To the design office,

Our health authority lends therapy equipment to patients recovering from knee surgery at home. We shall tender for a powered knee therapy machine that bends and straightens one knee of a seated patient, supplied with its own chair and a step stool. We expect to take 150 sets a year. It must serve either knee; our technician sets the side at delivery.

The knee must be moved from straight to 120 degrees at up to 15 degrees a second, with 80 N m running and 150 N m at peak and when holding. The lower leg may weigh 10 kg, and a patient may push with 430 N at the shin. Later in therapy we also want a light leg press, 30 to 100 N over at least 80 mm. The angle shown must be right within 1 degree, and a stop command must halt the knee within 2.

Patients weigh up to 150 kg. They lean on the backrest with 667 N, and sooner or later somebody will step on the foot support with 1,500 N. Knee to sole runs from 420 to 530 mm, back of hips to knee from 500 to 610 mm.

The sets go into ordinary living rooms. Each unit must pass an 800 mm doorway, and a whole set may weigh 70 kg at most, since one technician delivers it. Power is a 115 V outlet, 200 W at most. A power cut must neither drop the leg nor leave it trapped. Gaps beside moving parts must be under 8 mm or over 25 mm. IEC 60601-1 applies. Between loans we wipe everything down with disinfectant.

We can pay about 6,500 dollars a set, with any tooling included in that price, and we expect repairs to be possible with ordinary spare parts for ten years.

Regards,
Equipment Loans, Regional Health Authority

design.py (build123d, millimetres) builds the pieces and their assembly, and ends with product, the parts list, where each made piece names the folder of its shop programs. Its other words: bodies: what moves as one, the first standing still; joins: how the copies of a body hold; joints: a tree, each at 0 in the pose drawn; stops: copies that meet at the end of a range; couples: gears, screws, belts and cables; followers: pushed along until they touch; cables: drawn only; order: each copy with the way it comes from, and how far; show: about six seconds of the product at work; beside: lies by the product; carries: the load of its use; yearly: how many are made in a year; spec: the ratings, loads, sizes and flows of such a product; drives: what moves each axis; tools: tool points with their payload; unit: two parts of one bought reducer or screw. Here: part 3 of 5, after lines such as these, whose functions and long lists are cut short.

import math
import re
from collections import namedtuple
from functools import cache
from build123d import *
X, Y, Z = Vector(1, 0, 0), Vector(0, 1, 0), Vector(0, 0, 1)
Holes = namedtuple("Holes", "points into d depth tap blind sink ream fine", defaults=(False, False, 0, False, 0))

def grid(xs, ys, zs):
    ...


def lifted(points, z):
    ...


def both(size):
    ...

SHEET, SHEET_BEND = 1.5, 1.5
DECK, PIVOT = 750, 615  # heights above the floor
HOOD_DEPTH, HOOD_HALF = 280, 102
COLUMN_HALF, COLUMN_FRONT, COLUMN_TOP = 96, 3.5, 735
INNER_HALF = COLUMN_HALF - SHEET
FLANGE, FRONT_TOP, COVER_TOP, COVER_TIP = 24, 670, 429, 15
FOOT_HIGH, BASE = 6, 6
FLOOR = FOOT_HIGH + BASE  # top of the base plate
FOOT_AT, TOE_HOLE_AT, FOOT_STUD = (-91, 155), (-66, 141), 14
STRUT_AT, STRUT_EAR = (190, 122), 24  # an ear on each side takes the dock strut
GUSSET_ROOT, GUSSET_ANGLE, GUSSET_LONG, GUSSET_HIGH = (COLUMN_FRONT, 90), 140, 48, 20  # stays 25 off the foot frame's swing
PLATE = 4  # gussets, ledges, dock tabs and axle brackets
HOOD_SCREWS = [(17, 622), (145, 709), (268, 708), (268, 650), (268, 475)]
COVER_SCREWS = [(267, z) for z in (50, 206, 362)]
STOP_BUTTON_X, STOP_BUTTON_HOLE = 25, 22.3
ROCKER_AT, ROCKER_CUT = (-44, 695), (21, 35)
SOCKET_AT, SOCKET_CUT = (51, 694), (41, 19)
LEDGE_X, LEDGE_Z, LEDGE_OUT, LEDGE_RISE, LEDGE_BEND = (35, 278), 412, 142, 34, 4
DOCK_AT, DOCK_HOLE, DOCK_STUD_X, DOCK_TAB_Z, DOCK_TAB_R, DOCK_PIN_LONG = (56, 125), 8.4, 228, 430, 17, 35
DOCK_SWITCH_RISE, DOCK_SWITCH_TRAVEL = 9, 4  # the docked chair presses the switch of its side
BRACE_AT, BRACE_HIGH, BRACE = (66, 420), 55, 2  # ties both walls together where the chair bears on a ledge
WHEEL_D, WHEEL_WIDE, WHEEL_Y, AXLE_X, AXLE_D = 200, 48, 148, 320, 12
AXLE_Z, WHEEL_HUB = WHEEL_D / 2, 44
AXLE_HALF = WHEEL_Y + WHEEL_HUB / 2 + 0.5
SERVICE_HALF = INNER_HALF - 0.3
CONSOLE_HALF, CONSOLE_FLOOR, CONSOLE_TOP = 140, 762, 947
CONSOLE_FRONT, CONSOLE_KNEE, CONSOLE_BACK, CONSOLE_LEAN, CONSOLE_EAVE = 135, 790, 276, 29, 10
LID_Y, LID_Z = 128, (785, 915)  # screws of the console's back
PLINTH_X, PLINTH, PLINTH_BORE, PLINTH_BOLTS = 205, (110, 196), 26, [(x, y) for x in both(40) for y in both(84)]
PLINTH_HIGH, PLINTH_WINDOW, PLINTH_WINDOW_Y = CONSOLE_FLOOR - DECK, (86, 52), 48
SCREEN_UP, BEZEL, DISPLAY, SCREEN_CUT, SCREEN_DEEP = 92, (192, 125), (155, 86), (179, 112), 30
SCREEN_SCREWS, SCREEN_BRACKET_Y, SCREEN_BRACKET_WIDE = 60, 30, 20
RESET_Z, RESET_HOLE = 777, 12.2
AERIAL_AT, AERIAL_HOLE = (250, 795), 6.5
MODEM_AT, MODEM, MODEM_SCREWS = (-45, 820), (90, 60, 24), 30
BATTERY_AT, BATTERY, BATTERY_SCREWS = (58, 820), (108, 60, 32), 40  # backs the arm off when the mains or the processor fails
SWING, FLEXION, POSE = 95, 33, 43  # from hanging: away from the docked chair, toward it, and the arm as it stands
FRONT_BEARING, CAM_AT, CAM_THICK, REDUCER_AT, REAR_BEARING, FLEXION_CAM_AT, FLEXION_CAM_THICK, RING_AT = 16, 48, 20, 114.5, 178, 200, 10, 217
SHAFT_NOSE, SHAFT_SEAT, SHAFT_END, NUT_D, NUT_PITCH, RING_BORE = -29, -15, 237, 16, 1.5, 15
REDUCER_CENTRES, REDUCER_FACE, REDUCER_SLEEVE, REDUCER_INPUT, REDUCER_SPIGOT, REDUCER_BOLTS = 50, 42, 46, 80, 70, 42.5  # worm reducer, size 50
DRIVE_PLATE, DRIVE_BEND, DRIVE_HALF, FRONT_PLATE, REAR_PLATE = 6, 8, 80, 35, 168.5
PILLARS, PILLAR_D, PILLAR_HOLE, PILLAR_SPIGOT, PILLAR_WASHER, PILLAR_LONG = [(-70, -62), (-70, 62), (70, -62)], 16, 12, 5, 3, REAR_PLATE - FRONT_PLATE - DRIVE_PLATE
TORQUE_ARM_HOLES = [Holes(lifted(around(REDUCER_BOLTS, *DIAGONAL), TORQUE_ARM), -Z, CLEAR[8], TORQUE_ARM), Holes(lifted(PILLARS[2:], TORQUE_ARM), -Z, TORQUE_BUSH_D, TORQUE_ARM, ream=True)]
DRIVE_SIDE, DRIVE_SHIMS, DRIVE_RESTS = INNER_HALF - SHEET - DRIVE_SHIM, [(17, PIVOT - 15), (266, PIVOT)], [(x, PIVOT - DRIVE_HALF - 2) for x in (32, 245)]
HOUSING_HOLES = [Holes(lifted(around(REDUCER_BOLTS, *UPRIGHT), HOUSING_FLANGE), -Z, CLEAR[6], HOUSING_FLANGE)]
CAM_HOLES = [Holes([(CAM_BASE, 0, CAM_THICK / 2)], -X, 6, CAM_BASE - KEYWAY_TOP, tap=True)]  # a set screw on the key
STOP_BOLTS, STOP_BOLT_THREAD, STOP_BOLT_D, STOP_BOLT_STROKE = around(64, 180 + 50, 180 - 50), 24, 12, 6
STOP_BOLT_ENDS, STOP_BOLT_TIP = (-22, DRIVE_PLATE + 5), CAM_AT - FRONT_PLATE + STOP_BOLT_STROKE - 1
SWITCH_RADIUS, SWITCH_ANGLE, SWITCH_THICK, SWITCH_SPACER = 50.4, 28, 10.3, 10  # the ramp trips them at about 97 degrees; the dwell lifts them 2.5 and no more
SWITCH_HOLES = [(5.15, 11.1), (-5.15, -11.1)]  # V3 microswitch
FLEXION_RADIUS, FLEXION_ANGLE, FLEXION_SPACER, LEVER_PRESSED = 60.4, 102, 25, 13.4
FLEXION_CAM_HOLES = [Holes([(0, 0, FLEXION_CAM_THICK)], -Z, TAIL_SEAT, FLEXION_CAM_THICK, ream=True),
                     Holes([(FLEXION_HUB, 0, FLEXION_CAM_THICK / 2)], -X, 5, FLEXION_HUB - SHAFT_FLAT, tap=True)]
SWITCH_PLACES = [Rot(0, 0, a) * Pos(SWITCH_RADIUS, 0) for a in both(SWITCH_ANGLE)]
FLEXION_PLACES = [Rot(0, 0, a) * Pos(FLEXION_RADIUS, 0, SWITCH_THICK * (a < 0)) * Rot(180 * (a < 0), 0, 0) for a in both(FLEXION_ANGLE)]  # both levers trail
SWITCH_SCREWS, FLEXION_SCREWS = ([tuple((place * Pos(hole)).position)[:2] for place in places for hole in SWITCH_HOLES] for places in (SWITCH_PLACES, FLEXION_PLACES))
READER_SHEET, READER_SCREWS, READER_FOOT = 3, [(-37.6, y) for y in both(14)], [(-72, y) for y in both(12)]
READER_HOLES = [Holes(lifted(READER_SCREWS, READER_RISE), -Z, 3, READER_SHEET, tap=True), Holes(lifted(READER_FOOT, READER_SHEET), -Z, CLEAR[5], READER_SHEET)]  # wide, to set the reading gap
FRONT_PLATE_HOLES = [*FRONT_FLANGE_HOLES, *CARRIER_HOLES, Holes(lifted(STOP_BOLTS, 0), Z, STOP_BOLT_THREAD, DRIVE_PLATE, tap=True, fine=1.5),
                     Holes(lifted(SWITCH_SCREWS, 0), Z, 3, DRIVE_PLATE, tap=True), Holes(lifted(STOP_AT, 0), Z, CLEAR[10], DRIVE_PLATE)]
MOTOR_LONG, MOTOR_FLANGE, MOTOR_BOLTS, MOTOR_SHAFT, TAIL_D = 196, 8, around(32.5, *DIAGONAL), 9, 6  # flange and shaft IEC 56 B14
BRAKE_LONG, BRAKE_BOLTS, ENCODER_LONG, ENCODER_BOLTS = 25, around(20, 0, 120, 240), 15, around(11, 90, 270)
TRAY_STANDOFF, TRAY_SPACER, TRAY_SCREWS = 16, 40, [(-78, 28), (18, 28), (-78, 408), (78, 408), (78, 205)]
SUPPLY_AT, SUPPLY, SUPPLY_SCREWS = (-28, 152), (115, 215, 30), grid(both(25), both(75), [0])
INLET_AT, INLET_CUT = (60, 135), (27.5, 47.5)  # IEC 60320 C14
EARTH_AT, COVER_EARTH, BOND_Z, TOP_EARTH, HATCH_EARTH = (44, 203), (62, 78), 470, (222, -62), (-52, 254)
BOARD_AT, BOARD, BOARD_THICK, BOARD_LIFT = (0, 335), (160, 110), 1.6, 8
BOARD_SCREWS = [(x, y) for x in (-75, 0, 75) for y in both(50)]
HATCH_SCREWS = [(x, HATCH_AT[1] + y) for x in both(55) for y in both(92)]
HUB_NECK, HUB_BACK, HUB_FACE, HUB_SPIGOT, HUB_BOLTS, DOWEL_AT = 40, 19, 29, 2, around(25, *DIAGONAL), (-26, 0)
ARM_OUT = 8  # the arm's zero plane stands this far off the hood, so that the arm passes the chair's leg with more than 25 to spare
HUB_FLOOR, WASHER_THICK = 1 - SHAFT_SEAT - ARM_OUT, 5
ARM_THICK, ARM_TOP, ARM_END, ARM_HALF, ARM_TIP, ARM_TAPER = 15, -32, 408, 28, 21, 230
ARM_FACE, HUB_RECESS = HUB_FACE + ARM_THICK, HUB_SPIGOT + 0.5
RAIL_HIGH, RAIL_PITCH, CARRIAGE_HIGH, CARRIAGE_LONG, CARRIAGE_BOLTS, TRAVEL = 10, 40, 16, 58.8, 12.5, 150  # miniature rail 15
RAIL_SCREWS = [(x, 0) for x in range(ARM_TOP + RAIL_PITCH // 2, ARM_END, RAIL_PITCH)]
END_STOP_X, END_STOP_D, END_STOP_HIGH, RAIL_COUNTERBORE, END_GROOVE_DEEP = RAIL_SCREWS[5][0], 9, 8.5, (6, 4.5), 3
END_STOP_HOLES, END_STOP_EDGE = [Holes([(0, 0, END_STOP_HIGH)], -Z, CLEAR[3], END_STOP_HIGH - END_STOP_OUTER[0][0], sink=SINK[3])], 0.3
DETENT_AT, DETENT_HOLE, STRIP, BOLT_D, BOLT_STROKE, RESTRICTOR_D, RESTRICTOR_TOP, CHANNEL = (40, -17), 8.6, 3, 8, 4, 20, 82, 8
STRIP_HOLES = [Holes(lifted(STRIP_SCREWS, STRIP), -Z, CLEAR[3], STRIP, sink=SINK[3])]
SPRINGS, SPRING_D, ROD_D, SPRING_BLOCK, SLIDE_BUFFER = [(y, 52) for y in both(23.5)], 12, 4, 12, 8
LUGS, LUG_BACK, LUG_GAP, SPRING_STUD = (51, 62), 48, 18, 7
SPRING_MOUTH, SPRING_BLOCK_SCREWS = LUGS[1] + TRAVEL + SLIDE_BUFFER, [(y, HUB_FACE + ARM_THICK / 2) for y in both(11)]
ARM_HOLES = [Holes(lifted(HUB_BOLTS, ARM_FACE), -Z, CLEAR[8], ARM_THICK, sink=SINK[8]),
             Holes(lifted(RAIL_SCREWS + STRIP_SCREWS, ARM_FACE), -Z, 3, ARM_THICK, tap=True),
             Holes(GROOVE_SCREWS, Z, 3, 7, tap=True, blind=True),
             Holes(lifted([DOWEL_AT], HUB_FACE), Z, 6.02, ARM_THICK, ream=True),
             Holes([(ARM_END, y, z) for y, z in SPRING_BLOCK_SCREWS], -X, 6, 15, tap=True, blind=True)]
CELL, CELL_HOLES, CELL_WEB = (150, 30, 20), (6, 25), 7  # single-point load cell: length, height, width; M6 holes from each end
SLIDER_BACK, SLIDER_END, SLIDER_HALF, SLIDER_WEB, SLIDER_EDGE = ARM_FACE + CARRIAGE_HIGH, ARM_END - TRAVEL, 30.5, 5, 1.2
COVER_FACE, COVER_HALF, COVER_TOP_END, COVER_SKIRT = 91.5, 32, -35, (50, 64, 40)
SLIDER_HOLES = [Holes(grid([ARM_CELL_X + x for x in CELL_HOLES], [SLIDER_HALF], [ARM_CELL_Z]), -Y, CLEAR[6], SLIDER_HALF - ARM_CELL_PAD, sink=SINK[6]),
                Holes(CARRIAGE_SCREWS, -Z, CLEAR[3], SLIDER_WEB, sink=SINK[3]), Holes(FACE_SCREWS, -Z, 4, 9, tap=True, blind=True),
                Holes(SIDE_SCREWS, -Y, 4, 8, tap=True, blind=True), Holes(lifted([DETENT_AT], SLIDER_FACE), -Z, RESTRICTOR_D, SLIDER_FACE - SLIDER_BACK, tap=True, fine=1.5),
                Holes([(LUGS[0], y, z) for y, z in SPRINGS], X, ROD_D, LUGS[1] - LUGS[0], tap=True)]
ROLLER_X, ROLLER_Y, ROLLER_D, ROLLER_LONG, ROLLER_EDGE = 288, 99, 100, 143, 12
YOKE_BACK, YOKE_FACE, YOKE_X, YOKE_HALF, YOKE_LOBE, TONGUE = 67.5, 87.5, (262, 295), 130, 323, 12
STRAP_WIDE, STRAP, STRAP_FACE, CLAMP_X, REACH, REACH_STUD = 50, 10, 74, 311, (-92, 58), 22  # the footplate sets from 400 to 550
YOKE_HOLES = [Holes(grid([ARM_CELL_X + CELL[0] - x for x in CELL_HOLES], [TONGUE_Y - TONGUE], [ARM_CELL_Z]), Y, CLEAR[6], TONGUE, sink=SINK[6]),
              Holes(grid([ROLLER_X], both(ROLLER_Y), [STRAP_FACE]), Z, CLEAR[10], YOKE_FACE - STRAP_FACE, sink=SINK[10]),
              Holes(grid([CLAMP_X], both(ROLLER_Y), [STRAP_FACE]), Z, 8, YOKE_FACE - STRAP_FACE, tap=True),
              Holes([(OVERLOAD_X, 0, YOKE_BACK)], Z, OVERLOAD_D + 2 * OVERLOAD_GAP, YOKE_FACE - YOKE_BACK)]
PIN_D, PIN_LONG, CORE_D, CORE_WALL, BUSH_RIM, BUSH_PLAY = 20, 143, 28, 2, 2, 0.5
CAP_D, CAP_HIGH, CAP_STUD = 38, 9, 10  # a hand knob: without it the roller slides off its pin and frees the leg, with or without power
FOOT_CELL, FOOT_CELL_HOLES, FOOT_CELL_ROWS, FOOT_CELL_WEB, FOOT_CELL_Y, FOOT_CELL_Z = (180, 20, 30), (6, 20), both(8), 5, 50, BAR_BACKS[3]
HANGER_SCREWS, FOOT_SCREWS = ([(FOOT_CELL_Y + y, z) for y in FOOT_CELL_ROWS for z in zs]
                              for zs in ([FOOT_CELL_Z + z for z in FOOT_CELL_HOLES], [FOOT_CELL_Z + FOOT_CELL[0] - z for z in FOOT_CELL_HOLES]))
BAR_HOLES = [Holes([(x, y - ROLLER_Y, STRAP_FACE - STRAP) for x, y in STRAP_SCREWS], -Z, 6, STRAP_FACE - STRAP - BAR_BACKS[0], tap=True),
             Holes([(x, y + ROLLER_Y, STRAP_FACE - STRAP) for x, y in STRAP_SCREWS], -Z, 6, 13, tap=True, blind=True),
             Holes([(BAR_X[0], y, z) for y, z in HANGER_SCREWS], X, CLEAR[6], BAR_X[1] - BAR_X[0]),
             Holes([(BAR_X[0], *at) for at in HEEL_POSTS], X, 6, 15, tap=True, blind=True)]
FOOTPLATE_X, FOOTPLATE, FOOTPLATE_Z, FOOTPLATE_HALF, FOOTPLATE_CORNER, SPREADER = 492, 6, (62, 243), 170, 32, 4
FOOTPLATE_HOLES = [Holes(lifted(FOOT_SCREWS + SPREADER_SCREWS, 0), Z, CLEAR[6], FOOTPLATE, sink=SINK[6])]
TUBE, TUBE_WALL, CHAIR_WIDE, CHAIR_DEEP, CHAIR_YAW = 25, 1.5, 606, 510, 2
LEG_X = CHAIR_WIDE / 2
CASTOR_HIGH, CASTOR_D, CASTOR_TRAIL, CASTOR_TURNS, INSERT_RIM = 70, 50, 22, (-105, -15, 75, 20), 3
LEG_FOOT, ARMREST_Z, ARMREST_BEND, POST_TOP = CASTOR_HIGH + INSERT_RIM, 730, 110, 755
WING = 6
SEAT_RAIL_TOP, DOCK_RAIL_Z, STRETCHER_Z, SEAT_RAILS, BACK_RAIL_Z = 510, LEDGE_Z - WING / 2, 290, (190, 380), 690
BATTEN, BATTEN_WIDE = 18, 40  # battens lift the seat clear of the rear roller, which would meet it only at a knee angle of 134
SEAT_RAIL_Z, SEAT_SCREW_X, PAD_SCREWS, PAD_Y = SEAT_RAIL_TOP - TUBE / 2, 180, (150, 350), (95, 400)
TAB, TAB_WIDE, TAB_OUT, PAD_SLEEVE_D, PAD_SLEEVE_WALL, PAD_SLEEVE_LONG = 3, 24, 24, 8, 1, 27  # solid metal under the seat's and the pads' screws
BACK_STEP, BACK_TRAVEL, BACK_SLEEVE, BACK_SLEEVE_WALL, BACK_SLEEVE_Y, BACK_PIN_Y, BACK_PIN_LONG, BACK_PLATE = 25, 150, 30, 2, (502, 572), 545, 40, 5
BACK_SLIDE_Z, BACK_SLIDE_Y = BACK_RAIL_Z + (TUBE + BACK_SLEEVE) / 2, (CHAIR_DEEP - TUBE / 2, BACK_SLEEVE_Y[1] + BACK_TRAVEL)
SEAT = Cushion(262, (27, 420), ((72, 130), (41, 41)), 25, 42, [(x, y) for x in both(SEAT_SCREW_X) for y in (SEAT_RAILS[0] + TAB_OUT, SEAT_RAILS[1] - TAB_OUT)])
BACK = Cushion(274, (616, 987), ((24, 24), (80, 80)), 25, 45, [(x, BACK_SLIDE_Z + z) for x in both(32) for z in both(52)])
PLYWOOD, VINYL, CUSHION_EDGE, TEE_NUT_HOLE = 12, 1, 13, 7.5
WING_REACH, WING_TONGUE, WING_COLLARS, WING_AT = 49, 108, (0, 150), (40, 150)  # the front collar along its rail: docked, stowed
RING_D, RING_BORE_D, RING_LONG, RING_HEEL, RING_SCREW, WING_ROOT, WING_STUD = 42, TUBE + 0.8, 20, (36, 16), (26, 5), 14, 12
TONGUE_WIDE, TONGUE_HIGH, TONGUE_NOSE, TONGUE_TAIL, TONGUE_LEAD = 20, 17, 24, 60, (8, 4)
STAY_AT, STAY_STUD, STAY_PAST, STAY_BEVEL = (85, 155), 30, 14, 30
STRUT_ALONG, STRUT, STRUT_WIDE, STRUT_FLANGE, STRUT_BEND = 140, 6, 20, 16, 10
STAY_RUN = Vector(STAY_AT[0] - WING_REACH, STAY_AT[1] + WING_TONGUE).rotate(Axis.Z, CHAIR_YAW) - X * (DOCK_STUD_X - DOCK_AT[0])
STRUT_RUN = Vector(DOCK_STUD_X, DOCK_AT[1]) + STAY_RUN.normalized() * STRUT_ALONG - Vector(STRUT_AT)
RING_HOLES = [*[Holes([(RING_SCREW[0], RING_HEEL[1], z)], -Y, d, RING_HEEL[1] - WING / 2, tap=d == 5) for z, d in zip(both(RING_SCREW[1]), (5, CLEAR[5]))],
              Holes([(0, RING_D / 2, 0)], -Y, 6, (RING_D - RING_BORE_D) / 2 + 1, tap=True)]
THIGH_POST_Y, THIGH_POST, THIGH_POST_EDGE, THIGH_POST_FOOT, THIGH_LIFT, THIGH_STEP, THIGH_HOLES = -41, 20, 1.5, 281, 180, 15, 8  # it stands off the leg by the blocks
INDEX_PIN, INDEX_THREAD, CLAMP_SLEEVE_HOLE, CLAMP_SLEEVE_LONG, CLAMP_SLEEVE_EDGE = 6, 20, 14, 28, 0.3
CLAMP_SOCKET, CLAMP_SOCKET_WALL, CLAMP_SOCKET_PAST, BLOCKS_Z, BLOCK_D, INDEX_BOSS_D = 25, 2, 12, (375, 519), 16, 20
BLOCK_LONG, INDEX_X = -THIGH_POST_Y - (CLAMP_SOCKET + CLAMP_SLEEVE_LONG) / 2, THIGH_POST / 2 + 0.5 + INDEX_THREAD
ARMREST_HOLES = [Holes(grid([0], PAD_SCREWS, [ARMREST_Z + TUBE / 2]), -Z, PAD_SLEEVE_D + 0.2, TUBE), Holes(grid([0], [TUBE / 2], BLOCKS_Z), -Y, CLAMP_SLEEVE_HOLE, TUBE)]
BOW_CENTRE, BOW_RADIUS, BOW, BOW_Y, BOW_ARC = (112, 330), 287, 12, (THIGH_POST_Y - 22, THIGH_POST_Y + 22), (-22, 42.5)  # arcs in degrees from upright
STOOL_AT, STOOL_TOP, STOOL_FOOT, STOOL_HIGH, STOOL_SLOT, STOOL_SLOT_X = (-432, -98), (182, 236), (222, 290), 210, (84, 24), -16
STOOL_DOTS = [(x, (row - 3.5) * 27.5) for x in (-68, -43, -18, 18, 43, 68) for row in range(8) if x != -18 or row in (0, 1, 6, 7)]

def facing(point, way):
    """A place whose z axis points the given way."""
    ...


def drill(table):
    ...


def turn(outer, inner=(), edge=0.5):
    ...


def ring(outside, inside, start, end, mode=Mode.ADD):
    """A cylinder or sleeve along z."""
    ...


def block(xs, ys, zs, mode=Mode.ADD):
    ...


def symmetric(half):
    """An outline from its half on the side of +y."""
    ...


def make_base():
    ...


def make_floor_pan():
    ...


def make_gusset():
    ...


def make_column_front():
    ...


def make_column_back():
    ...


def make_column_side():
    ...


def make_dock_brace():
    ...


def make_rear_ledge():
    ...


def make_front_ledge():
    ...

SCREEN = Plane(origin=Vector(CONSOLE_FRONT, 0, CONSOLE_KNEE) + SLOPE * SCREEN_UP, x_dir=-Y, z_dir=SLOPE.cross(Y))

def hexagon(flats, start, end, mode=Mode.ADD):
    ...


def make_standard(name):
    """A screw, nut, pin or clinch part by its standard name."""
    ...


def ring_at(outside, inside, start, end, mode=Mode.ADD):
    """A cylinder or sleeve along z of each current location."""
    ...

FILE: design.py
BRAKE_THREADS = [Holes(lifted(ENCODER_BOLTS, -BRAKE_LONG), Z, 3, 7, tap=True)]


def make_brake():
    with BuildPart() as brake:
        ring(46, 8, -BRAKE_LONG, 0)
        ring(32, 0, -8.2, 0, Mode.SUBTRACT)
        drill([*BRAKE_THREADS, Holes(lifted(BRAKE_BOLTS, 0), -Z, 3.2, BRAKE_LONG)])
    return brake.part


def make_motor_encoder():
    with BuildPart() as encoder:
        ring(30, 0, -ENCODER_LONG, 0)
        ring(TAIL_D + 1, 0, 2 - ENCODER_LONG, 0, Mode.SUBTRACT)
        ring(16.4, 0, -10.2, -3.8, Mode.SUBTRACT)
        drill([Holes(lifted(ENCODER_BOLTS, 0), -Z, 3.2, ENCODER_LONG)])
    return encoder.part


RING_THREADS = [Holes([tuple(out * 13.5 + Z * 14)], -out, 4, 6.5, tap=True) for out in (X, Y)]


def make_angle_ring():
    with BuildPart() as magnet:
        ring(40.74, RING_BORE, 0, 10)
        ring(27, RING_BORE, 10, 18)
        drill(RING_THREADS)
    return magnet.part


def make_angle_reader():
    with BuildPart() as reader:
        block((-45.6, -20.6), both(17.5), (0, 10))
        drill([Holes(lifted(READER_SCREWS, 0), Z, 3.2, 10)])
    return reader.part


def make_limit_switch():
    with BuildPart() as switch:
        with BuildSketch():
            RectangleRounded(15.9, 27.8, 2.5)
            with Locations(*SWITCH_HOLES):
                Circle(1.55, mode=Mode.SUBTRACT)
        extrude(amount=SWITCH_THICK)
        for y in both(5):
            block((7, 15), (y - 0.25, y + 0.25), (2.8, 7.6))
    return switch.part


LEVER_PIVOT, LEVER_ROLLER = (-9, 10), (-6.5, -10)

def make_switch_lever():
    with BuildPart() as lever:
        with BuildSketch(Plane.XY.offset(2.5)):
            Circle(1)
            SlotCenterPoint(Vector(LEVER_ROLLER) / 2, LEVER_ROLLER, 0.6)
            with Locations(LEVER_ROLLER):
                Circle(2.4)
        extrude(amount=5)
    return lever.part


def make_stop_bolt():
    back, face = STOP_BOLT_ENDS
    with BuildPart() as case:
        hexagon(STOP_BOLT_THREAD + 3, DRIVE_PLATE, face)
        ring(STOP_BOLT_THREAD, 0, -2, DRIVE_PLATE)
        ring(STOP_BOLT_THREAD - 3, 0, back, -2)
        ring(STOP_BOLT_D + 0.1, 0, -2 - STOP_BOLT_STROKE, face, Mode.SUBTRACT)
    return case.part


def make_stop_bolt_pin():
    with BuildPart() as pin:
        turn([(-2, STOP_BOLT_D), (STOP_BOLT_TIP, STOP_BOLT_D)])
    return pin.part


SUPPLY_THREADS = [Holes(SUPPLY_SCREWS, Z, 4, 5, tap=True)]


def make_supply():
    wide, long, high = SUPPLY
    with BuildPart() as supply:
        block(both(wide / 2), both(long / 2), (0, high))
        block(both(wide / 2), (-long / 2, 17 - long / 2), (18, high), Mode.SUBTRACT)
        with Locations((0, 9 - long / 2, 18)), GridLocations(9.5, 0, 9, 1):
            ring_at(6, 0, 0, 2)
        with Locations((0, 10, high)), GridLocations(0, 14, 1, 12):
            Box(90, 4, 2, mode=Mode.SUBTRACT)
        drill(SUPPLY_THREADS)
    return supply.part


def make_terminal_cover():
    wide, long, high = SUPPLY
    with BuildPart() as cover:
        block(both(wide / 2), (-long / 2, 17 - long / 2), (18, high))
        block(both(wide / 2 - 10), (-long / 2, 17 - long / 2), (18, high - 2), Mode.SUBTRACT)  # the leads come in from below
    return cover.part


def snap_frame(cut, rim, proud, deep):
    """Frame, body and barbs of a fitting that snaps into a panel at z = 0."""
    wide, high = cut[0] - 0.2, cut[1] - 0.2
    with BuildPart() as frame:
        with BuildSketch():
            RectangleRounded(cut[0] + 2 * rim, cut[1] + 2 * rim, 1.5)
        extrude(amount=proud)
        with BuildSketch():
            RectangleRounded(wide, high, 1)
        extrude(amount=-deep)
        with BuildSketch(Plane.YZ):
            Polygon((-high / 2, -SHEET - 6), (high / 2, -SHEET - 6), (high / 2 + 0.7, -SHEET), (-high / 2 - 0.7, -SHEET), align=None)
        extrude(amount=5, both=True)
    return frame.part


def make_jog_switch():
    with BuildPart() as switch:
        add(snap_frame(ROCKER_CUT, 1.5, 2, 22))
        with BuildSketch(Plane.YZ):
            Polygon((-15, 2), (15, 2), (15, 6.5), (0, 4), (-15, 6.5), align=None)
        extrude(amount=8.5, both=True)
    return switch.part


def make_hand_socket():
    with BuildPart() as socket:
        add(snap_frame(SOCKET_CUT, 2, 3, 22))
        block(both(5), (-SOCKET_CUT[1] / 2 - 5, 0), (0, 3))  # the latch's keeper
        block(both(17), both(6), (-6, 3), Mode.SUBTRACT)
        block(both(3), (-SOCKET_CUT[1] / 2 - 3, 0), (1, 3), Mode.SUBTRACT)
        with Locations((0, 0, -6)), GridLocations(6, 0, 5, 1):
            ring_at(1.5, 0, 0, 6)
    return socket.part


PLUG_NOSE, PLUG_AT = (23, 15.5), -13.5


def make_inlet():
    with BuildPart() as inlet:
        add(snap_frame(INLET_CUT, 2, 3, 24))
        block(both(PLUG_NOSE[0] / 2), [PLUG_AT + y for y in both(PLUG_NOSE[1] / 2)], (-14, 3), Mode.SUBTRACT)
        block(both(11), (-3.5, 4), (3, 4))
        block(both(9), (8, 20), (3, 7))
        for x in (-7, 0, 7):
            block((x - 0.4, x + 0.4), (PLUG_AT - 2.4, PLUG_AT + 2.4), (-32, -24))
    return inlet.part


TERMINAL_TONGUE, TERMINAL_END, LOCK_WASHER = 0.8, (0, -17, 2), 0.5


def make_ring_terminal():
    with BuildPart() as terminal:
        ring(8, 4.3, 0, TERMINAL_TONGUE)
        block(both(1.5), (-9, -3), (0, TERMINAL_TONGUE))
        with Locations(facing(TERMINAL_END, Y)):
            ring_at(3.9, 0, 0, 9)
    return terminal.part


def make_cord_plug():
    with BuildPart() as plug:
        block(both(PLUG_NOSE[0] / 2), both(PLUG_NOSE[1] / 2 + 0.02), (-14, 4))
        with BuildSketch(Plane.XY.offset(4)):
            RectangleRounded(28, 18, 4)
        with BuildSketch(Plane.XY.offset(34)):
            RectangleRounded(18, 14, 5)
        loft()
        ring(11, 0, 34, 52)
    return plug.part


def make_panel_body(collar, high, d, deep):
    """The collar and threaded barrel of a fitting for a round hole."""
    with BuildPart() as body:
        turn([(-deep, d), (0, d), (0, collar), (high, collar, high * 0.4)], edge=0.2)
    return body.part


def make_panel_nut(flats, d, thick):
    with BuildPart() as nut:
        hexagon(flats, -SHEET - thick, -SHEET)
        ring(d, 0, -SHEET - thick, -SHEET, Mode.SUBTRACT)
    return nut.part


def make_stop_head():
    with BuildPart() as head:
        turn([(7, 22), (11, 22), (11, 28), (24, 31, 2)])
        with PolarLocations(16.2, 16):
            ring_at(3, 0, 14, 24, Mode.SUBTRACT)
    return head.part


def make_stop_contacts():
    with BuildPart() as contacts:
        block(both(10), both(19), (-47, -16))
    return contacts.part


SCREEN_THREADS = [Holes(grid(both(SCREEN_SCREWS), both(SCREEN_BRACKET_Y), [-SCREEN_DEEP]), Z, 4, 8, tap=True)]


def make_touch_panel():
    with BuildPart() as panel:
        with BuildSketch():
            RectangleRounded(*BEZEL, 4)
        extrude(amount=4)
        with BuildSketch(Plane.XY.offset(4)):
            Rectangle(DISPLAY[0] + 12, DISPLAY[1] + 12)
        extrude(amount=-1, mode=Mode.SUBTRACT)
        block(both(DISPLAY[0] / 2), both(DISPLAY[1] / 2), (2, 3), Mode.SUBTRACT)
        with BuildSketch():
            RectangleRounded(SCREEN_CUT[0] - 1, SCREEN_CUT[1] - 1, 2)
        extrude(amount=-SCREEN_DEEP)
        drill(SCREEN_THREADS)
    return panel.part


def make_display():
    with BuildPart() as glass:
        block(both(DISPLAY[0] / 2), both(DISPLAY[1] / 2), (2, 3))
    return glass.part


MODEM_THREADS = [Holes(grid(both(MODEM_SCREWS), [0], [0]), -Z, 4, 8, tap=True)]


def make_modem():
    with BuildPart() as modem:
        with BuildSketch():
            RectangleRounded(*MODEM[:2], 4)
        extrude(amount=-MODEM[2])
        drill(MODEM_THREADS)
    return modem.part


BATTERY_THREADS = [Holes(grid(both(BATTERY_SCREWS), [0], [0]), -Z, 4, 8, tap=True)]


def make_battery():
    with BuildPart() as battery:
        with BuildSketch():
            RectangleRounded(*BATTERY[:2], 4)
        extrude(amount=-BATTERY[2])
        drill(BATTERY_THREADS)
    return battery.part


def make_aerial():
    with BuildPart() as aerial:
        ring(6.35, 0, -9, 0)
        ring(12, 0, 0, 34)
        with BuildSketch(Plane.XZ.offset(-4)):
            with Locations((0, 28)):
                SlotOverall(12, 10)
        with BuildSketch(Plane.XZ.offset(-26)):
            with Locations((0, 28)):
                SlotOverall(22, 11)
        with BuildSketch(Plane.XZ.offset(-128)):
            with Locations((8, 28)):
                SlotOverall(20, 8)
        loft(ruled=True)
    return aerial.part


def make_tyre():
    with BuildPart() as tyre:
        with BuildSketch(Plane.XZ) as section:
            Polygon((68, -19), (80, -WHEEL_WIDE / 2), (WHEEL_D / 2, -WHEEL_WIDE / 2), (WHEEL_D / 2, WHEEL_WIDE / 2), (80, WHEEL_WIDE / 2), (68, 19), align=None)
            fillet(section.vertices().group_by(Axis.X)[-1], 19.9)
        revolve(axis=Axis.Z)
    return tyre.part


def make_wheel_rim():
    with BuildPart() as rim:
        ring(136, 126, -20, 20)
        ring(46, 0, -WHEEL_HUB / 2 + 3, WHEEL_HUB / 2 - 3)
        ring(24, 0, -WHEEL_HUB / 2, WHEEL_HUB / 2)
        ring(128, 0, -2, 2)
        with PolarLocations(43, 5, start_angle=12):
            Box(44, 6, 34)
        ring(AXLE_D + 0.1, 0, -WHEEL_HUB, WHEEL_HUB, Mode.SUBTRACT)
    return rim.part


def make_rubber_foot():
    with BuildPart() as foot:
        turn([(-FOOT_HIGH, 20), (0, 20), (0, 6), (FOOT_STUD, 6)])
    return foot.part


def make_rail():
    with BuildPart() as rail:
        block((ARM_TOP, ARM_END), both(7.5), (0, RAIL_HIGH))
        for y in both(7.5):
            block((ARM_TOP, ARM_END), (y - 1.2, y + 1.2), (5.5, 8), Mode.SUBTRACT)
        drill([Holes(lifted(RAIL_SCREWS, RAIL_HIGH), -Z, *RAIL_COUNTERBORE), Holes(lifted(RAIL_SCREWS, 0), Z, 3.5, RAIL_HIGH)])
    return rail.part


CARRIAGE_THREADS = [Holes(grid(both(CARRIAGE_BOLTS), both(CARRIAGE_BOLTS), [CARRIAGE_HIGH]), -Z, 3, 4, tap=True)]


def make_carriage():
    length = both(CARRIAGE_LONG / 2)
    with BuildPart() as carriage:
        block(length, both(16), (4, CARRIAGE_HIGH))
        block(length, both(7.55), (4, RAIL_HIGH + 0.05), Mode.SUBTRACT)
        for y in both(7.5):
            block(length, (y - 1.15, y + 1.15), (5.55, 7.95))
        drill(CARRIAGE_THREADS)
    return carriage.part


def make_restrictor():
    with BuildPart() as case:
        ring(RESTRICTOR_D, 0, SLIDER_BACK - 5, RESTRICTOR_TOP)
        ring(14, 0, LUG_BACK, SLIDER_BACK - 5)
        ring(BOLT_D + 0.1, 0, LUG_BACK, RESTRICTOR_TOP - 6, Mode.SUBTRACT)
        block(both(1), both(RESTRICTOR_D / 2), (RESTRICTOR_TOP - 2, RESTRICTOR_TOP), Mode.SUBTRACT)
    return case.part


def make_restrictor_bolt():
    with BuildPart() as bolt:
        turn([(ARM_FACE, BOLT_D), (RESTRICTOR_TOP - 6 - BOLT_STROKE, BOLT_D)], edge=0.3)
    return bolt.part


def make_gas_spring():
    with BuildPart() as cylinder:
        turn([(SPRING_MOUTH, SPRING_D), (ARM_END, SPRING_D), (ARM_END, 4), (ARM_END + SPRING_STUD, 4)])
        ring(ROD_D + 0.1, 0, SPRING_MOUTH, SPRING_MOUTH + TRAVEL + 20, Mode.SUBTRACT)
    return cylinder.part


def make_gas_spring_rod():
    with BuildPart() as rod:
        turn([(LUGS[1] - SPRING_STUD, ROD_D), (SPRING_MOUTH + 15, ROD_D)], edge=0.4)
    return rod.part


def make_dock_switch():
    wall = PLATE + SHEET
    with BuildPart() as switch:
        ring(8, 0, -wall, 0)
        hexagon(12, -wall - 4, -wall)
        ring(10, 0, -30, -wall - 4)
        ring(4.1, 0, -12, 0, Mode.SUBTRACT)
    return switch.part


def make_dock_switch_plunger():
    with BuildPart() as plunger:
        turn([(DOCK_SWITCH_TRAVEL - 12, 4), (DOCK_SWITCH_TRAVEL, 4, 1.5)])
    return plunger.part


def make_index_body():
    with BuildPart() as body:
        ring(12, 0, -INDEX_THREAD, 0)
        hexagon(14, 0, 7)
        ring(INDEX_PIN + 0.06, 0, -INDEX_THREAD, 7, Mode.SUBTRACT)
    return body.part


def make_index_knob():
    with BuildPart() as knob:
        turn([(-INDEX_THREAD - INDEX_PIN, INDEX_PIN), (7.3, INDEX_PIN), (7.3, 15.5), (15, 15.5, 6), (22, 25, 3), (31, 25, 5)])
    return knob.part


def cell_threads(size, holes, rows, sides):
    long, high, _ = size
    return [Holes(grid([x for end in holes for x in (end, long - end)], [side * high / 2], rows), Y * -side, 6, high / len(sides), tap=True) for side in sides]


CELL_THREADS, FOOT_CELL_THREADS = cell_threads(CELL, CELL_HOLES, [0], (-1, 1)), cell_threads(FOOT_CELL, FOOT_CELL_HOLES, FOOT_CELL_ROWS, (-1,))


def single_point_cell(size, web, threads):
    long, high, wide = size
    with BuildPart() as cell:
        with BuildSketch():
            Rectangle(long, high, align=(Align.MIN, Align.CENTER))
            with Locations((long / 2, 0)):
                Rectangle(50, high / 2 - web, mode=Mode.SUBTRACT)
                with GridLocations(50, 0, 2, 1):
                    Circle(high / 2 - web, mode=Mode.SUBTRACT)
        extrude(amount=wide / 2, both=True)
        drill(threads)
    return cell.part


def make_load_cell():
    return single_point_cell(CELL, CELL_WEB, CELL_THREADS)


def make_foot_cell():
    return single_point_cell(FOOT_CELL, FOOT_CELL_WEB, FOOT_CELL_THREADS)


def make_tray_spacer():
    with BuildPart() as spacer:
        hexagon(7, 0, TRAY_SPACER)
        ring(4, 0, -8, 0)
        ring(4, 0, TRAY_SPACER - 10, TRAY_SPACER, Mode.SUBTRACT)
    return spacer.part


def make_grommet(hole, bore):
    with BuildPart() as grommet:
        ring(hole, bore, 0, SHEET)
        ring(hole + 5, bore, -2, 0)
        ring(hole + 5, bore, SHEET, SHEET + 2)
    return grommet.part


CLIP_EYE, COUPLER = 4, 30


def make_cable_clip():
    with BuildPart() as clip:
        block(both(7), both(7), (0, 1.5))
        block(both(4), both(3.2), (1.5, CLIP_EYE + 3))
        drill([Holes([(-4, 0, CLIP_EYE)], X, 3.6, 8)])
    return clip.part


def make_coupler():
    with BuildPart() as coupler:
        block(both(COUPLER / 2 - 5), both(5), (0, CLIP_EYE))
        with Locations(facing((0, 0, CLIP_EYE), X)):
            ring_at(7, 0, *both(COUPLER / 2))
    return coupler.part


def make_cable_bush():
    with BuildPart() as bush:
        ring(PLINTH_BORE + 0.1, 22, -PLINTH_HIGH - 2 * SHEET - 1, 0)
        ring(31, 22, 0, 1.5)
    return bush.part


def make_roller_foam():
    with BuildPart() as foam:
        turn([(0, ROLLER_D, ROLLER_EDGE), (ROLLER_LONG - 2, ROLLER_D, ROLLER_EDGE)], [(0, CORE_D - 1), (ROLLER_LONG - 2, CORE_D - 1)])
    return foam.part


def make_star_knob(across, d, long):
    with BuildPart() as knob:
        with BuildSketch(Plane.XY.offset(0.3 * across)):
            Circle(across / 2)
            with PolarLocations(0.58 * across, 7):
                Circle(0.15 * across, mode=Mode.SUBTRACT)
        extrude(amount=0.32 * across)
        ring(0.45 * across, 0, 0, 0.3 * across)
        ring(d, 0, -long, 0)
    return knob.part


def make_roller_cap():
    with BuildPart() as cap:
        turn([(-CAP_STUD, 10), (0, 10), (0, CAP_D), (CAP_HIGH, CAP_D, 3)])
        with PolarLocations(CAP_D / 2 + 3.5, 8):
            ring_at(11, 0, 0, CAP_HIGH, Mode.SUBTRACT)
    return cap.part


def make_drop_pin(long):
    with BuildPart() as pin:
        turn([(-long, 3), (5 - long, 8), (0, 8), (0, 13), (6, 13), (6, 20, 2), (14, 20, 3)], edge=1)
    return pin.part


def make_castor_head():
    with BuildPart() as head:
        turn([(-6, 36), (0, 36, 3), (0, 10), (15, 10)])
    return head.part


def make_castor_fork():
    axle = (CASTOR_TRAIL, CASTOR_D / 2 - CASTOR_HIGH)
    with BuildPart() as fork:
        with BuildSketch(Plane.XZ) as side:
            Polygon((-16, -12), (axle[0] - 6, axle[1] - 8), (axle[0] + 9, axle[1] - 5), (axle[0] + 6, -12), align=None)
            fillet(side.vertices().sort_by(Axis.Y)[:2], 6)
        extrude(amount=13, both=True)
        block((-20, 40), both(11), (-CASTOR_HIGH, -14), Mode.SUBTRACT)
        ring(38, 0, -14, -6.1)
        block((24, 52), both(9), (-14, -12))  # brake pedal
        with Locations(facing((axle[0], 0, axle[1]), Y)):
            ring_at(6, 0, -16, 16)
    return fork.part


def make_castor_wheel():
    with BuildPart() as wheel:
        turn([(-9, CASTOR_D, 5), (9, CASTOR_D, 5)], [(-9, 6.2), (9, 6.2)])
        ring(12, 6.2, -10.8, 10.8)
    return wheel.part


def make_tube_plug():
    with BuildPart() as plug:
        turn([(-12, TUBE - 2 * TUBE_WALL + 0.1), (0, TUBE - 2 * TUBE_WALL + 0.1), (0, TUBE), (5, TUBE, 3)])
    return plug.part


def make_tee_nut():
    with BuildPart() as nut:
        ring(19, 6, 0, 1.2)
        ring(TEE_NUT_HOLE, 6, -9, 0)
    return nut.part


PAD_THREADS = [Holes(grid([0], PAD_SCREWS, [TUBE / 2]), Z, 5, 14, tap=True)]


def make_arm_pad():
    with BuildPart() as pad:
        block(both(25), PAD_Y, (8, 42))
        fillet(pad.edges().group_by(Axis.Z)[-1] + pad.edges().filter_by(Axis.Z), 12)
        with Locations(facing((0, 0, 0), Y)):
            ring_at(TUBE, 0, *PAD_Y, Mode.SUBTRACT)
        drill([*PAD_THREADS, Holes(PAD_THREADS[0].points, -Z, 12, 3)])
    return pad.part


def make_stool():
    with BuildPart() as stool:
        for inset, top, mode in ((0, STOOL_HIGH, Mode.ADD), (8, STOOL_HIGH - 5, Mode.SUBTRACT)):
            for z, (wide, long) in ((0, STOOL_FOOT), (top, STOOL_TOP)):
                with BuildSketch(Plane.XY.offset(z)):
                    RectangleRounded(wide - inset, long - inset, 12 - inset / 2)
            loft(mode=mode)
        for plane, half in ((Plane.XZ, 58), (Plane.YZ, 85)):
            with BuildSketch(plane) as arch:
                Polygon((-half - 20, -1), (half + 20, -1), (half - 10, 135), (10 - half, 135), align=None)
                fillet(arch.vertices().group_by(Axis.Y)[-1], 20)
            extrude(amount=STOOL_FOOT[1], both=True, mode=Mode.SUBTRACT)
        with BuildSketch(Plane.XY.offset(STOOL_HIGH)):
            with Locations((STOOL_SLOT_X, 0)):
                SlotOverall(*STOOL_SLOT, rotation=90)
            with Locations(*STOOL_DOTS):
                Circle(7.5)
        extrude(amount=-5, mode=Mode.SUBTRACT)
        block(both(1), both(STOOL_FOOT[1]), (STOOL_HIGH - 2, STOOL_HIGH), Mode.SUBTRACT)  # the seam on which it folds
    return stool.part


def make_stool_tread():
    with BuildPart() as tread:
        with BuildSketch(Plane.XY.offset(STOOL_HIGH - 6)):
            Rectangle(156, 212)
            with Locations((STOOL_SLOT_X, 0)):
                Rectangle(32, 112, mode=Mode.SUBTRACT)
        extrude(amount=1)
        with BuildSketch(Plane.XY.offset(STOOL_HIGH - 5)):
            with Locations(*STOOL_DOTS):
                Circle(7.5)
        extrude(amount=6)
        with Locations(*lifted(STOOL_DOTS, STOOL_HIGH)):
            ring_at(7, 4, 0.3, 1, Mode.SUBTRACT)
    return tread.part


# ================================================================ where things stand
def frame(origin, x_dir, z_dir):
    return Plane(origin=origin, x_dir=x_dir, z_dir=z_dir).location


def on_sides(half, thick):
    """Two places for a plate drawn in x and height, its inner face this far from the middle."""
    return [frame((0, y, 0), X, -Y) for y in (-half, half + thick)]


def outward(points, half):
    """Places at these x and heights on both sides of the column, facing out."""
    return [facing((x, way * half, z), Y * way) for way in (-1, 1) for x, z in points]


def heads(place, holes, lift=0.0):
    """Places of the screws of these holes, their heads lifted by what they hold."""
    return [place * facing(Vector(point) - holes.into * lift, -holes.into) for point in holes.points]


def spots(place, points, z, way=Z):
    return [place * facing((p[0], p[1], z), way) for p in points]


ALONG = (-Z).rotate(Axis.X, -POSE)
ARM = frame((-ARM_OUT, 0, PIVOT), ALONG, -X)
SHAFT = frame((0, 0, PIVOT), ALONG, X)
FIXED = frame((0, 0, PIVOT), -Z, X)
FLIP = Rot(180, 0, 0)
MOTOR = Pos(REDUCER_AT, REDUCER_CENTRES, PIVOT - REDUCER_INPUT)
BRAKE = MOTOR * Pos(0, 0, -MOTOR_LONG)
ENCODER = BRAKE * Pos(0, 0, -BRAKE_LONG)
FRONT_DRIVE, REAR_DRIVE = FIXED * Pos(0, 0, FRONT_PLATE), FIXED * Pos(0, 0, REAR_PLATE)
HOUSINGS = [FRONT_DRIVE * FLIP, REAR_DRIVE * Pos(0, 0, DRIVE_PLATE)]
TORQUE = FIXED * Pos(0, 0, REDUCER_AT + REDUCER_FACE)
PILLAR_ENDS = spots(FRONT_DRIVE, PILLARS, 0, -Z) + spots(REAR_DRIVE, PILLARS, DRIVE_PLATE)
BOLTS, BOLTS_IN = spots(FRONT_DRIVE, STOP_BOLTS, 0), (0, STOP_BOLT_STROKE)  # the docked chair has drawn the second
SWITCHES = [plate * Pos(0, 0, DRIVE_PLATE + spacer) * place
            for plate, spacer, places in ((FRONT_DRIVE, SWITCH_SPACER, SWITCH_PLACES), (REAR_DRIVE, FLEXION_SPACER, FLEXION_PLACES)) for place in places]
LEVERS_IN = (0, 0, 0, LEVER_PRESSED)  # as the arm stands, the cam holds the switch that the chair bridges
LEVERS = [switch * Pos(LEVER_PIVOT) * Rot(0, 0, angle) for switch, angle in zip(SWITCHES, LEVERS_IN)]
READER = REAR_DRIVE * Pos(0, 0, DRIVE_PLATE)
BEARINGS = [SHAFT * Pos(0, 0, z) for z in (FRONT_BEARING, REAR_BEARING)]
REAR = Pos(HOOD_DEPTH, 0, 0) * Rot(0, 0, 180)
INSIDE = frame((HOOD_DEPTH, 0, 0), -Y, -X)
TRAY = INSIDE * Pos(0, 0, TRAY_STANDOFF + TRAY_SPACER)
POWER = TRAY * Pos(*SUPPLY_AT, SHEET)
PCB = TRAY * Pos(*BOARD_AT, SHEET) * Rot(0, 180, 0) * Pos(0, 0, BOARD_LIFT)
# electrics plate, column, service cover, hood, console: each has its stud, with one or two terminals on it; the sixth, behind the hatch, takes the leads of column and hood
EARTH_STUDS = [TRAY * Pos(*EARTH_AT, SHEET), INSIDE * Pos(0, BOND_Z, SHEET), INSIDE * Pos(*COVER_EARTH, SHEET),
               frame((*TOP_EARTH, DECK - SHEET), -Y, -Z), frame((*TOP_EARTH, CONSOLE_FLOOR + SHEET), -X, Z), TRAY * Pos(HATCH_EARTH) * FLIP * Rot(0, 0, 90)]
EARTH_LEADS = (1, 1, 1, 2, 1, 2)
EARTHS = [stud * Pos(0, 0, k * TERMINAL_TONGUE) * Rot(0, 0, 180 * k) for stud, count in zip(EARTH_STUDS, EARTH_LEADS) for k in range(count)]
EARTH_LOCKS = [stud * Pos(0, 0, count * TERMINAL_TONGUE) for stud, count in zip(EARTH_STUDS, EARTH_LEADS)]
INLET = INSIDE * Pos(INLET_AT) * Rot(0, 180, 0)
PANEL = frame((0, 0, 0), -Y, -X)
STOP_BUTTON = Pos(STOP_BUTTON_X, 0, DECK)
RESET = facing((CONSOLE_FRONT, 0, RESET_Z), -X)
AERIAL = frame((AERIAL_AT[0], -CONSOLE_HALF, AERIAL_AT[1]), X, -Y)
LID = frame((CONSOLE_BACK, 0, 0), Y, X)
WHEELS = [facing((AXLE_X, way * WHEEL_Y, AXLE_Z), Y * way) for way in (-1, 1)]
ROLLERS = [ARM * Pos(ROLLER_X, y, YOKE_FACE) for y in (ROLLER_Y, -ROLLER_Y)]
STRAPS = [ARM * Pos(0, y, STRAP_FACE - STRAP) for y in (ROLLER_Y, -ROLLER_Y)]
SOLE = ARM * frame((FOOTPLATE_X, 0, 0), Y, X)
CLIPS = [*[ARM * frame((x, -COVER_HALF, 52), X, -Y) for x in (150, 240)], *[frame((HOOD_DEPTH - SHEET, y, 550), Z, -X) for y in (20, 38, 56)]]
COUPLERS = [ARM * frame((x, -COVER_HALF, z), X, -Y) for x, z in ((125, 71), (195, 52), (125, 83))]  # arm cell, foot cell, restrictor
END_STOP = ARM * Pos(END_STOP_X, 0, ARM_FACE + RAIL_HIGH)
GAS_SPRINGS = [ARM * facing((0, y, z), X) for y, z in SPRINGS]
CAPS = [roller * Pos(0, 0, PIN_LONG) for roller in ROLLERS]
DOCK_SWITCHES = outward([(DOCK_AT[0], LEDGE_Z + DOCK_SWITCH_RISE)], COLUMN_HALF + PLATE)
DOCK_SWITCHES_IN = (0, DOCK_SWITCH_TRAVEL - (DOCK_AT[1] - TONGUE_NOSE - COLUMN_HALF - PLATE))
CHAIR = Pos(DOCK_AT) * Rot(0, 0, CHAIR_YAW) * Pos(-LEG_X - WING_REACH, WING_TONGUE - WING_AT[0])
LEGS = [CHAIR * Pos(x, y) for x in both(LEG_X) for y in (0, CHAIR_DEEP)]
CASTORS = [leg * Pos(0, 0, CASTOR_HIGH) * Rot(0, 0, angle) for leg, angle in zip(LEGS, CASTOR_TURNS)]
CASTOR_AXLE = facing((CASTOR_TRAIL, 0, CASTOR_D / 2 - CASTOR_HIGH), Y)
SEAT_PLACE = CHAIR * Pos(0, 0, SEAT_RAIL_TOP + BATTEN)
BACK_PLACE = CHAIR * frame((0, BACK_SLIDE_Y[0] - BACK_PLATE, 0), X, -Y)
BACK_SLIDE = CHAIR * Pos(0, 0, BACK_SLIDE_Z)
BACK_PIN = BACK_SLIDE * Pos(0, BACK_PIN_Y, BACK_SLEEVE / 2)
TABS = [CHAIR * Pos(x, y, SEAT_RAIL_TOP - TAB) * Rot(0, 0, 180 * (k % 2)) for k, (x, y) in enumerate(SEAT.screws)]
WINGS = [CHAIR * Pos(LEG_X, WING_AT[0], DOCK_RAIL_Z), CHAIR * Pos(-LEG_X, WING_AT[1], DOCK_RAIL_Z) * Rot(0, 90, 0)]
TONGUES = [wing * Pos(WING_REACH, 0) * Rot(0, angle, 0) * Pos(0, 0, WING / 2) for wing, angle in zip(WINGS, (0, 180))]  # on top, with the wing folded out
STAY = frame((DOCK_STUD_X, DOCK_AT[1], LEDGE_Z + TUBE / 2), STAY_RUN, Z)
STRUT_PLACE = frame((*STRUT_AT, FLOOR), STRUT_RUN, Z)
STAY_KNOB = WINGS[0] * Pos(*STAY_AT, WING / 2 + TUBE)
RINGS = [wing * Pos(0, y, 0) * Rot(angle, 0, 0) for wing, turns in zip(WINGS, ((-90, 90), (90, -90))) for angle in turns for y in WING_COLLARS]
WING_KNOBS = [half * facing((0, RING_D / 2, 0), Y) for half in RINGS[:2] + RINGS[4:6]]  # with a wing folded out, its knobs are underneath
SOCKET = CHAIR * Pos(LEG_X, THIGH_POST_Y)
INDEX = SOCKET * facing((INDEX_X, 0, BLOCKS_Z[1]), X)
BOW_PLACE = CHAIR * Pos(BOW_CENTRE[0], 0, BOW_CENTRE[1])
STOOL = Pos(STOOL_AT) * Rot(0, 0, -2)
NOWHERE = Location()
DOCK_STUDS = [(DOCK_STUD_X, y) for y in both(DOCK_AT[1])]

# name: standard size, places
STANDARD = {
    "Hood standoff": ("STANDOFF M5x6", outward(HOOD_SCREWS, INNER_HALF)),
    "Hood screw": ("ISO7380 M5x8", outward(HOOD_SCREWS, HOOD_HALF)),
    "Cover screw": ("ISO7380 M4x6", outward(COVER_SCREWS, COLUMN_HALF)),
    "Cover nut": ("CLINCH M4", [p * FLIP for p in outward(COVER_SCREWS, SERVICE_HALF - SHEET)]),
    "Drive rest": ("STUD M4x12", [p * FLIP for p in outward(DRIVE_RESTS, COLUMN_HALF)]),
    "Axle screw": ("ISO7380 M6x16", outward([(AXLE_X, AXLE_Z)], AXLE_HALF + 1.6)),
    "Stud screw": ("ISO4762 M5x12", spots(NOWHERE, DOCK_STUDS, LEDGE_Z - PLATE, -Z)),
    "Strut screw": ("ISO4762 M6x12", [STRUT_PLACE * Pos(0, 0, STRUT), STAY * Pos(STRUT_ALONG, 0, TUBE_WALL - TUBE / 2)]),
    "Foot nut": ("ISO4032 M6", spots(NOWHERE, symmetric([FOOT_AT]), FLOOR)),
    "Hatch nut": ("CLINCH M4", spots(INSIDE, HATCH_SCREWS, SHEET)),
    "Hatch screw": ("ISO7380 M4x6", spots(INSIDE, HATCH_SCREWS, -SHEET, -Z)),
    "Tray standoff": ("STANDOFF M4x16", spots(INSIDE, TRAY_SCREWS, 0)),
    "Tray screw": ("ISO7380 M4x8", spots(TRAY, TRAY_SCREWS, SHEET)),
    "Supply screw": ("ISO7380 M4x5", heads(POWER, SUPPLY_THREADS[0], SHEET)),
    "Board standoff": ("STANDOFF M3x8", spots(PCB, BOARD_SCREWS, -BOARD_LIFT)),
    "Board screw": ("ISO7380 M3x6", spots(PCB, BOARD_SCREWS, BOARD_THICK)),
    "Earth stud": ("STUD M4x12", [place * Pos(0, 0, -SHEET) for place in EARTH_STUDS]),
    "Earth nut": ("ISO4032 M4", [place * Pos(0, 0, LOCK_WASHER) for place in EARTH_LOCKS]),
    "Plinth nut": ("CLINCH M5", spots(Pos(PLINTH_X, 0), PLINTH_BOLTS, CONSOLE_FLOOR + SHEET)),
    "Plinth screw": ("ISO4762 M5x20", spots(Pos(PLINTH_X, 0), PLINTH_BOLTS, DECK - SHEET, -Z)),
    "Console nut": ("CLINCH M4", spots(LID, grid(both(LID_Y), LID_Z, [0]), -SHEET, -Z)),
    "Console screw": ("ISO7380 M4x6", spots(LID, grid(both(LID_Y), LID_Z, [0]), SHEET)),
    "Modem screw": ("ISO7380 M4x8", heads(LID * Pos(MODEM_AT), MODEM_THREADS[0], SHEET)),
    "Battery screw": ("ISO7380 M4x8", heads(LID * Pos(BATTERY_AT), BATTERY_THREADS[0], SHEET)),
    "Screen screw": ("ISO7380 M4x8", heads(SCREEN.location, SCREEN_THREADS[0], SHEET)),
    "Front housing screw": ("ISO4762 M6x14", heads(HOUSINGS[0], HOUSING_HOLES[0])),
    "Rear housing screw": ("ISO4762 M6x14", heads(HOUSINGS[1], HOUSING_HOLES[0])),
    "Pillar screw": ("ISO4762 M6x20", [end * Pos(0, 0, PILLAR_WASHER) for end in PILLAR_ENDS]),
    "Torque arm screw": ("ISO7380 M8x16", heads(TORQUE, TORQUE_ARM_HOLES[0])),
    "Stop screw": ("ISO4762 M10x20", heads(FRONT_DRIVE, FRONT_PLATE_HOLES[-1])),
    "Cam set screw": ("ISO4026 M6x16", heads(SHAFT * Pos(0, 0, CAM_AT), CAM_HOLES[0], -0.5)),

    "Switch screw": ("ISO4762 M3x25", spots(FRONT_DRIVE, SWITCH_SCREWS, DRIVE_PLATE + SWITCH_SPACER + SWITCH_THICK)),
    "Flexion set screw": ("ISO4026 M5x10", heads(SHAFT * Pos(0, 0, FLEXION_CAM_AT), FLEXION_CAM_HOLES[1], -1)),
    "Flexion switch screw": ("ISO4762 M3x40", spots(REAR_DRIVE, FLEXION_SCREWS, DRIVE_PLATE + FLEXION_SPACER + SWITCH_THICK)),
    "Reader bracket screw": ("ISO7380 M4x8", heads(READER, READER_HOLES[1])),
    "Reader screw": ("ISO4762 M3x14", heads(READER, READER_HOLES[0], 10)),
    "Ring set screw": ("ISO4026 M4x6", [p for holes in RING_THREADS for p in heads(SHAFT * Pos(0, 0, RING_AT), holes)]),
    "Motor screw": ("ISO4762 M5x16", spots(MOTOR, MOTOR_BOLTS, -MOTOR_FLANGE, -Z)),
    "Brake screw": ("ISO4762 M3x30", spots(BRAKE, BRAKE_BOLTS, -BRAKE_LONG, -Z)),
    "Encoder screw": ("ISO4762 M3x20", spots(ENCODER, ENCODER_BOLTS, -ENCODER_LONG, -Z)),
    "Hub nut": ("ISO4035 M16x1.5", [ARM * Pos(0, 0, HUB_FLOOR + WASHER_THICK)]),
    "Hub dowel": ("ISO2338 6x16", [ARM * Pos(*DOWEL_AT, HUB_BACK)]),
    "Hub screw": ("ISO10642 M8x25", heads(ARM, ARM_HOLES[0])),
    "Groove screw": ("ISO7380 M3x6", heads(ARM, ARM_HOLES[2], SHEET)),
    "Rail screw": ("ISO4762 M3x12", spots(ARM, [at for at in RAIL_SCREWS if at[0] != END_STOP_X], ARM_FACE + RAIL_HIGH - RAIL_COUNTERBORE[1])),
    "Strip screw": ("ISO10642 M3x10", heads(ARM * Pos(0, 0, ARM_FACE), STRIP_HOLES[0])),
    "End stop screw": ("ISO10642 M3x25", heads(END_STOP, END_STOP_HOLES[0])),
    "Spring block screw": ("ISO4762 M6x25", heads(ARM, ARM_HOLES[-1], SPRING_BLOCK)),
    "Carriage screw": ("ISO10642 M3x8", heads(ARM, SLIDER_HOLES[1])),
    "Cell screw": ("ISO10642 M6x30", heads(ARM, SLIDER_HOLES[0])),
    "Yoke screw": ("ISO10642 M6x25", heads(ARM, YOKE_HOLES[0])),
    "Arm cover screw": ("ISO7380 M4x8", heads(ARM, SLIDER_HOLES[2], SHEET) + heads(ARM, SLIDER_HOLES[3], COVER_HALF - SLIDER_HALF)),
    "Roller screw": ("ISO10642 M10x35", heads(ARM, YOKE_HOLES[1])[::-1]),
    "Strap screw": ("ISO7380 M6x20", [p for holes in BAR_HOLES[:2] for p in heads(ARM, holes, STRAP)]),
    "Hanger screw": ("ISO4762 M6x65", heads(ARM, BAR_HOLES[2])),
    "Footplate screw": ("ISO10642 M6x25", heads(SOLE, FOOTPLATE_HOLES[0])[:len(FOOT_SCREWS)]),
    "Spreader screw": ("ISO10642 M6x10", heads(SOLE, FOOTPLATE_HOLES[0])[len(FOOT_SCREWS):]),
    "Cushion screw": ("ISO7380 M6x30", [tab * FLIP for tab in TABS]),
    "Back screw": ("ISO7380 M6x16", spots(BACK_PLACE, BACK.screws, -BACK_PLATE, -Z)),
    "Pad screw": ("ISO7380 M5x35", [p for leg in LEGS[::2] for p in spots(leg, ARMREST_HOLES[0].points, ARMREST_Z + TUBE / 2 - PAD_SLEEVE_LONG, -Z)]),
    "Clamp screw": ("ISO4762 M8x40", [LEGS[2] * facing((0, CLAMP_SLEEVE_LONG / 2, z), Y) for z in BLOCKS_Z]),
    "Ring screw": ("ISO7380 M5x30", [p for half in RINGS for p in heads(half, RING_HOLES[1])]),
}


def each(piece, places):
    return [place * piece for place in places]


def standard(name):
    size, places = STANDARD[name]
    return each(make_standard(size), places)


if __name__ == "__main__":
    assembly = Compound(children=[
        Pos(0, 0, FOOT_HIGH) * make_base(),  # Base-1
        Pos(HOOD_DEPTH / 2, 0, FLOOR) * make_floor_pan(),  # Floor pan-1
        *each(make_rubber_foot(), [Pos(FOOT_AT[0], y, FOOT_HIGH) for y in both(FOOT_AT[1])]),  # Rubber foot
        *each(make_gusset(), [Pos(GUSSET_ROOT[0], way * GUSSET_ROOT[1], FLOOR) * Rot(0, 0, way * GUSSET_ANGLE) * frame((0, max(way, 0) * PLATE, 0), X, -Y) for way in (-1, 1)]),  # Gusset
        Pos(COLUMN_FRONT, 0, FLOOR) * make_column_front(),  # Column front-1
        *each(make_column_side(), on_sides(INNER_HALF, SHEET)),  # Column side
        REAR * Pos(0, 0, COVER_TOP) * make_column_back(),  # Column back-1
        frame((BRACE_AT[0], 0, BRACE_AT[1]), Y, X) * make_dock_brace(),  # Dock brace-1
        Pos(0, 0, LEDGE_Z) * make_front_ledge(),  # Front ledge-1
        Pos(0, 0, LEDGE_Z) * make_rear_ledge(),  # Rear ledge-1
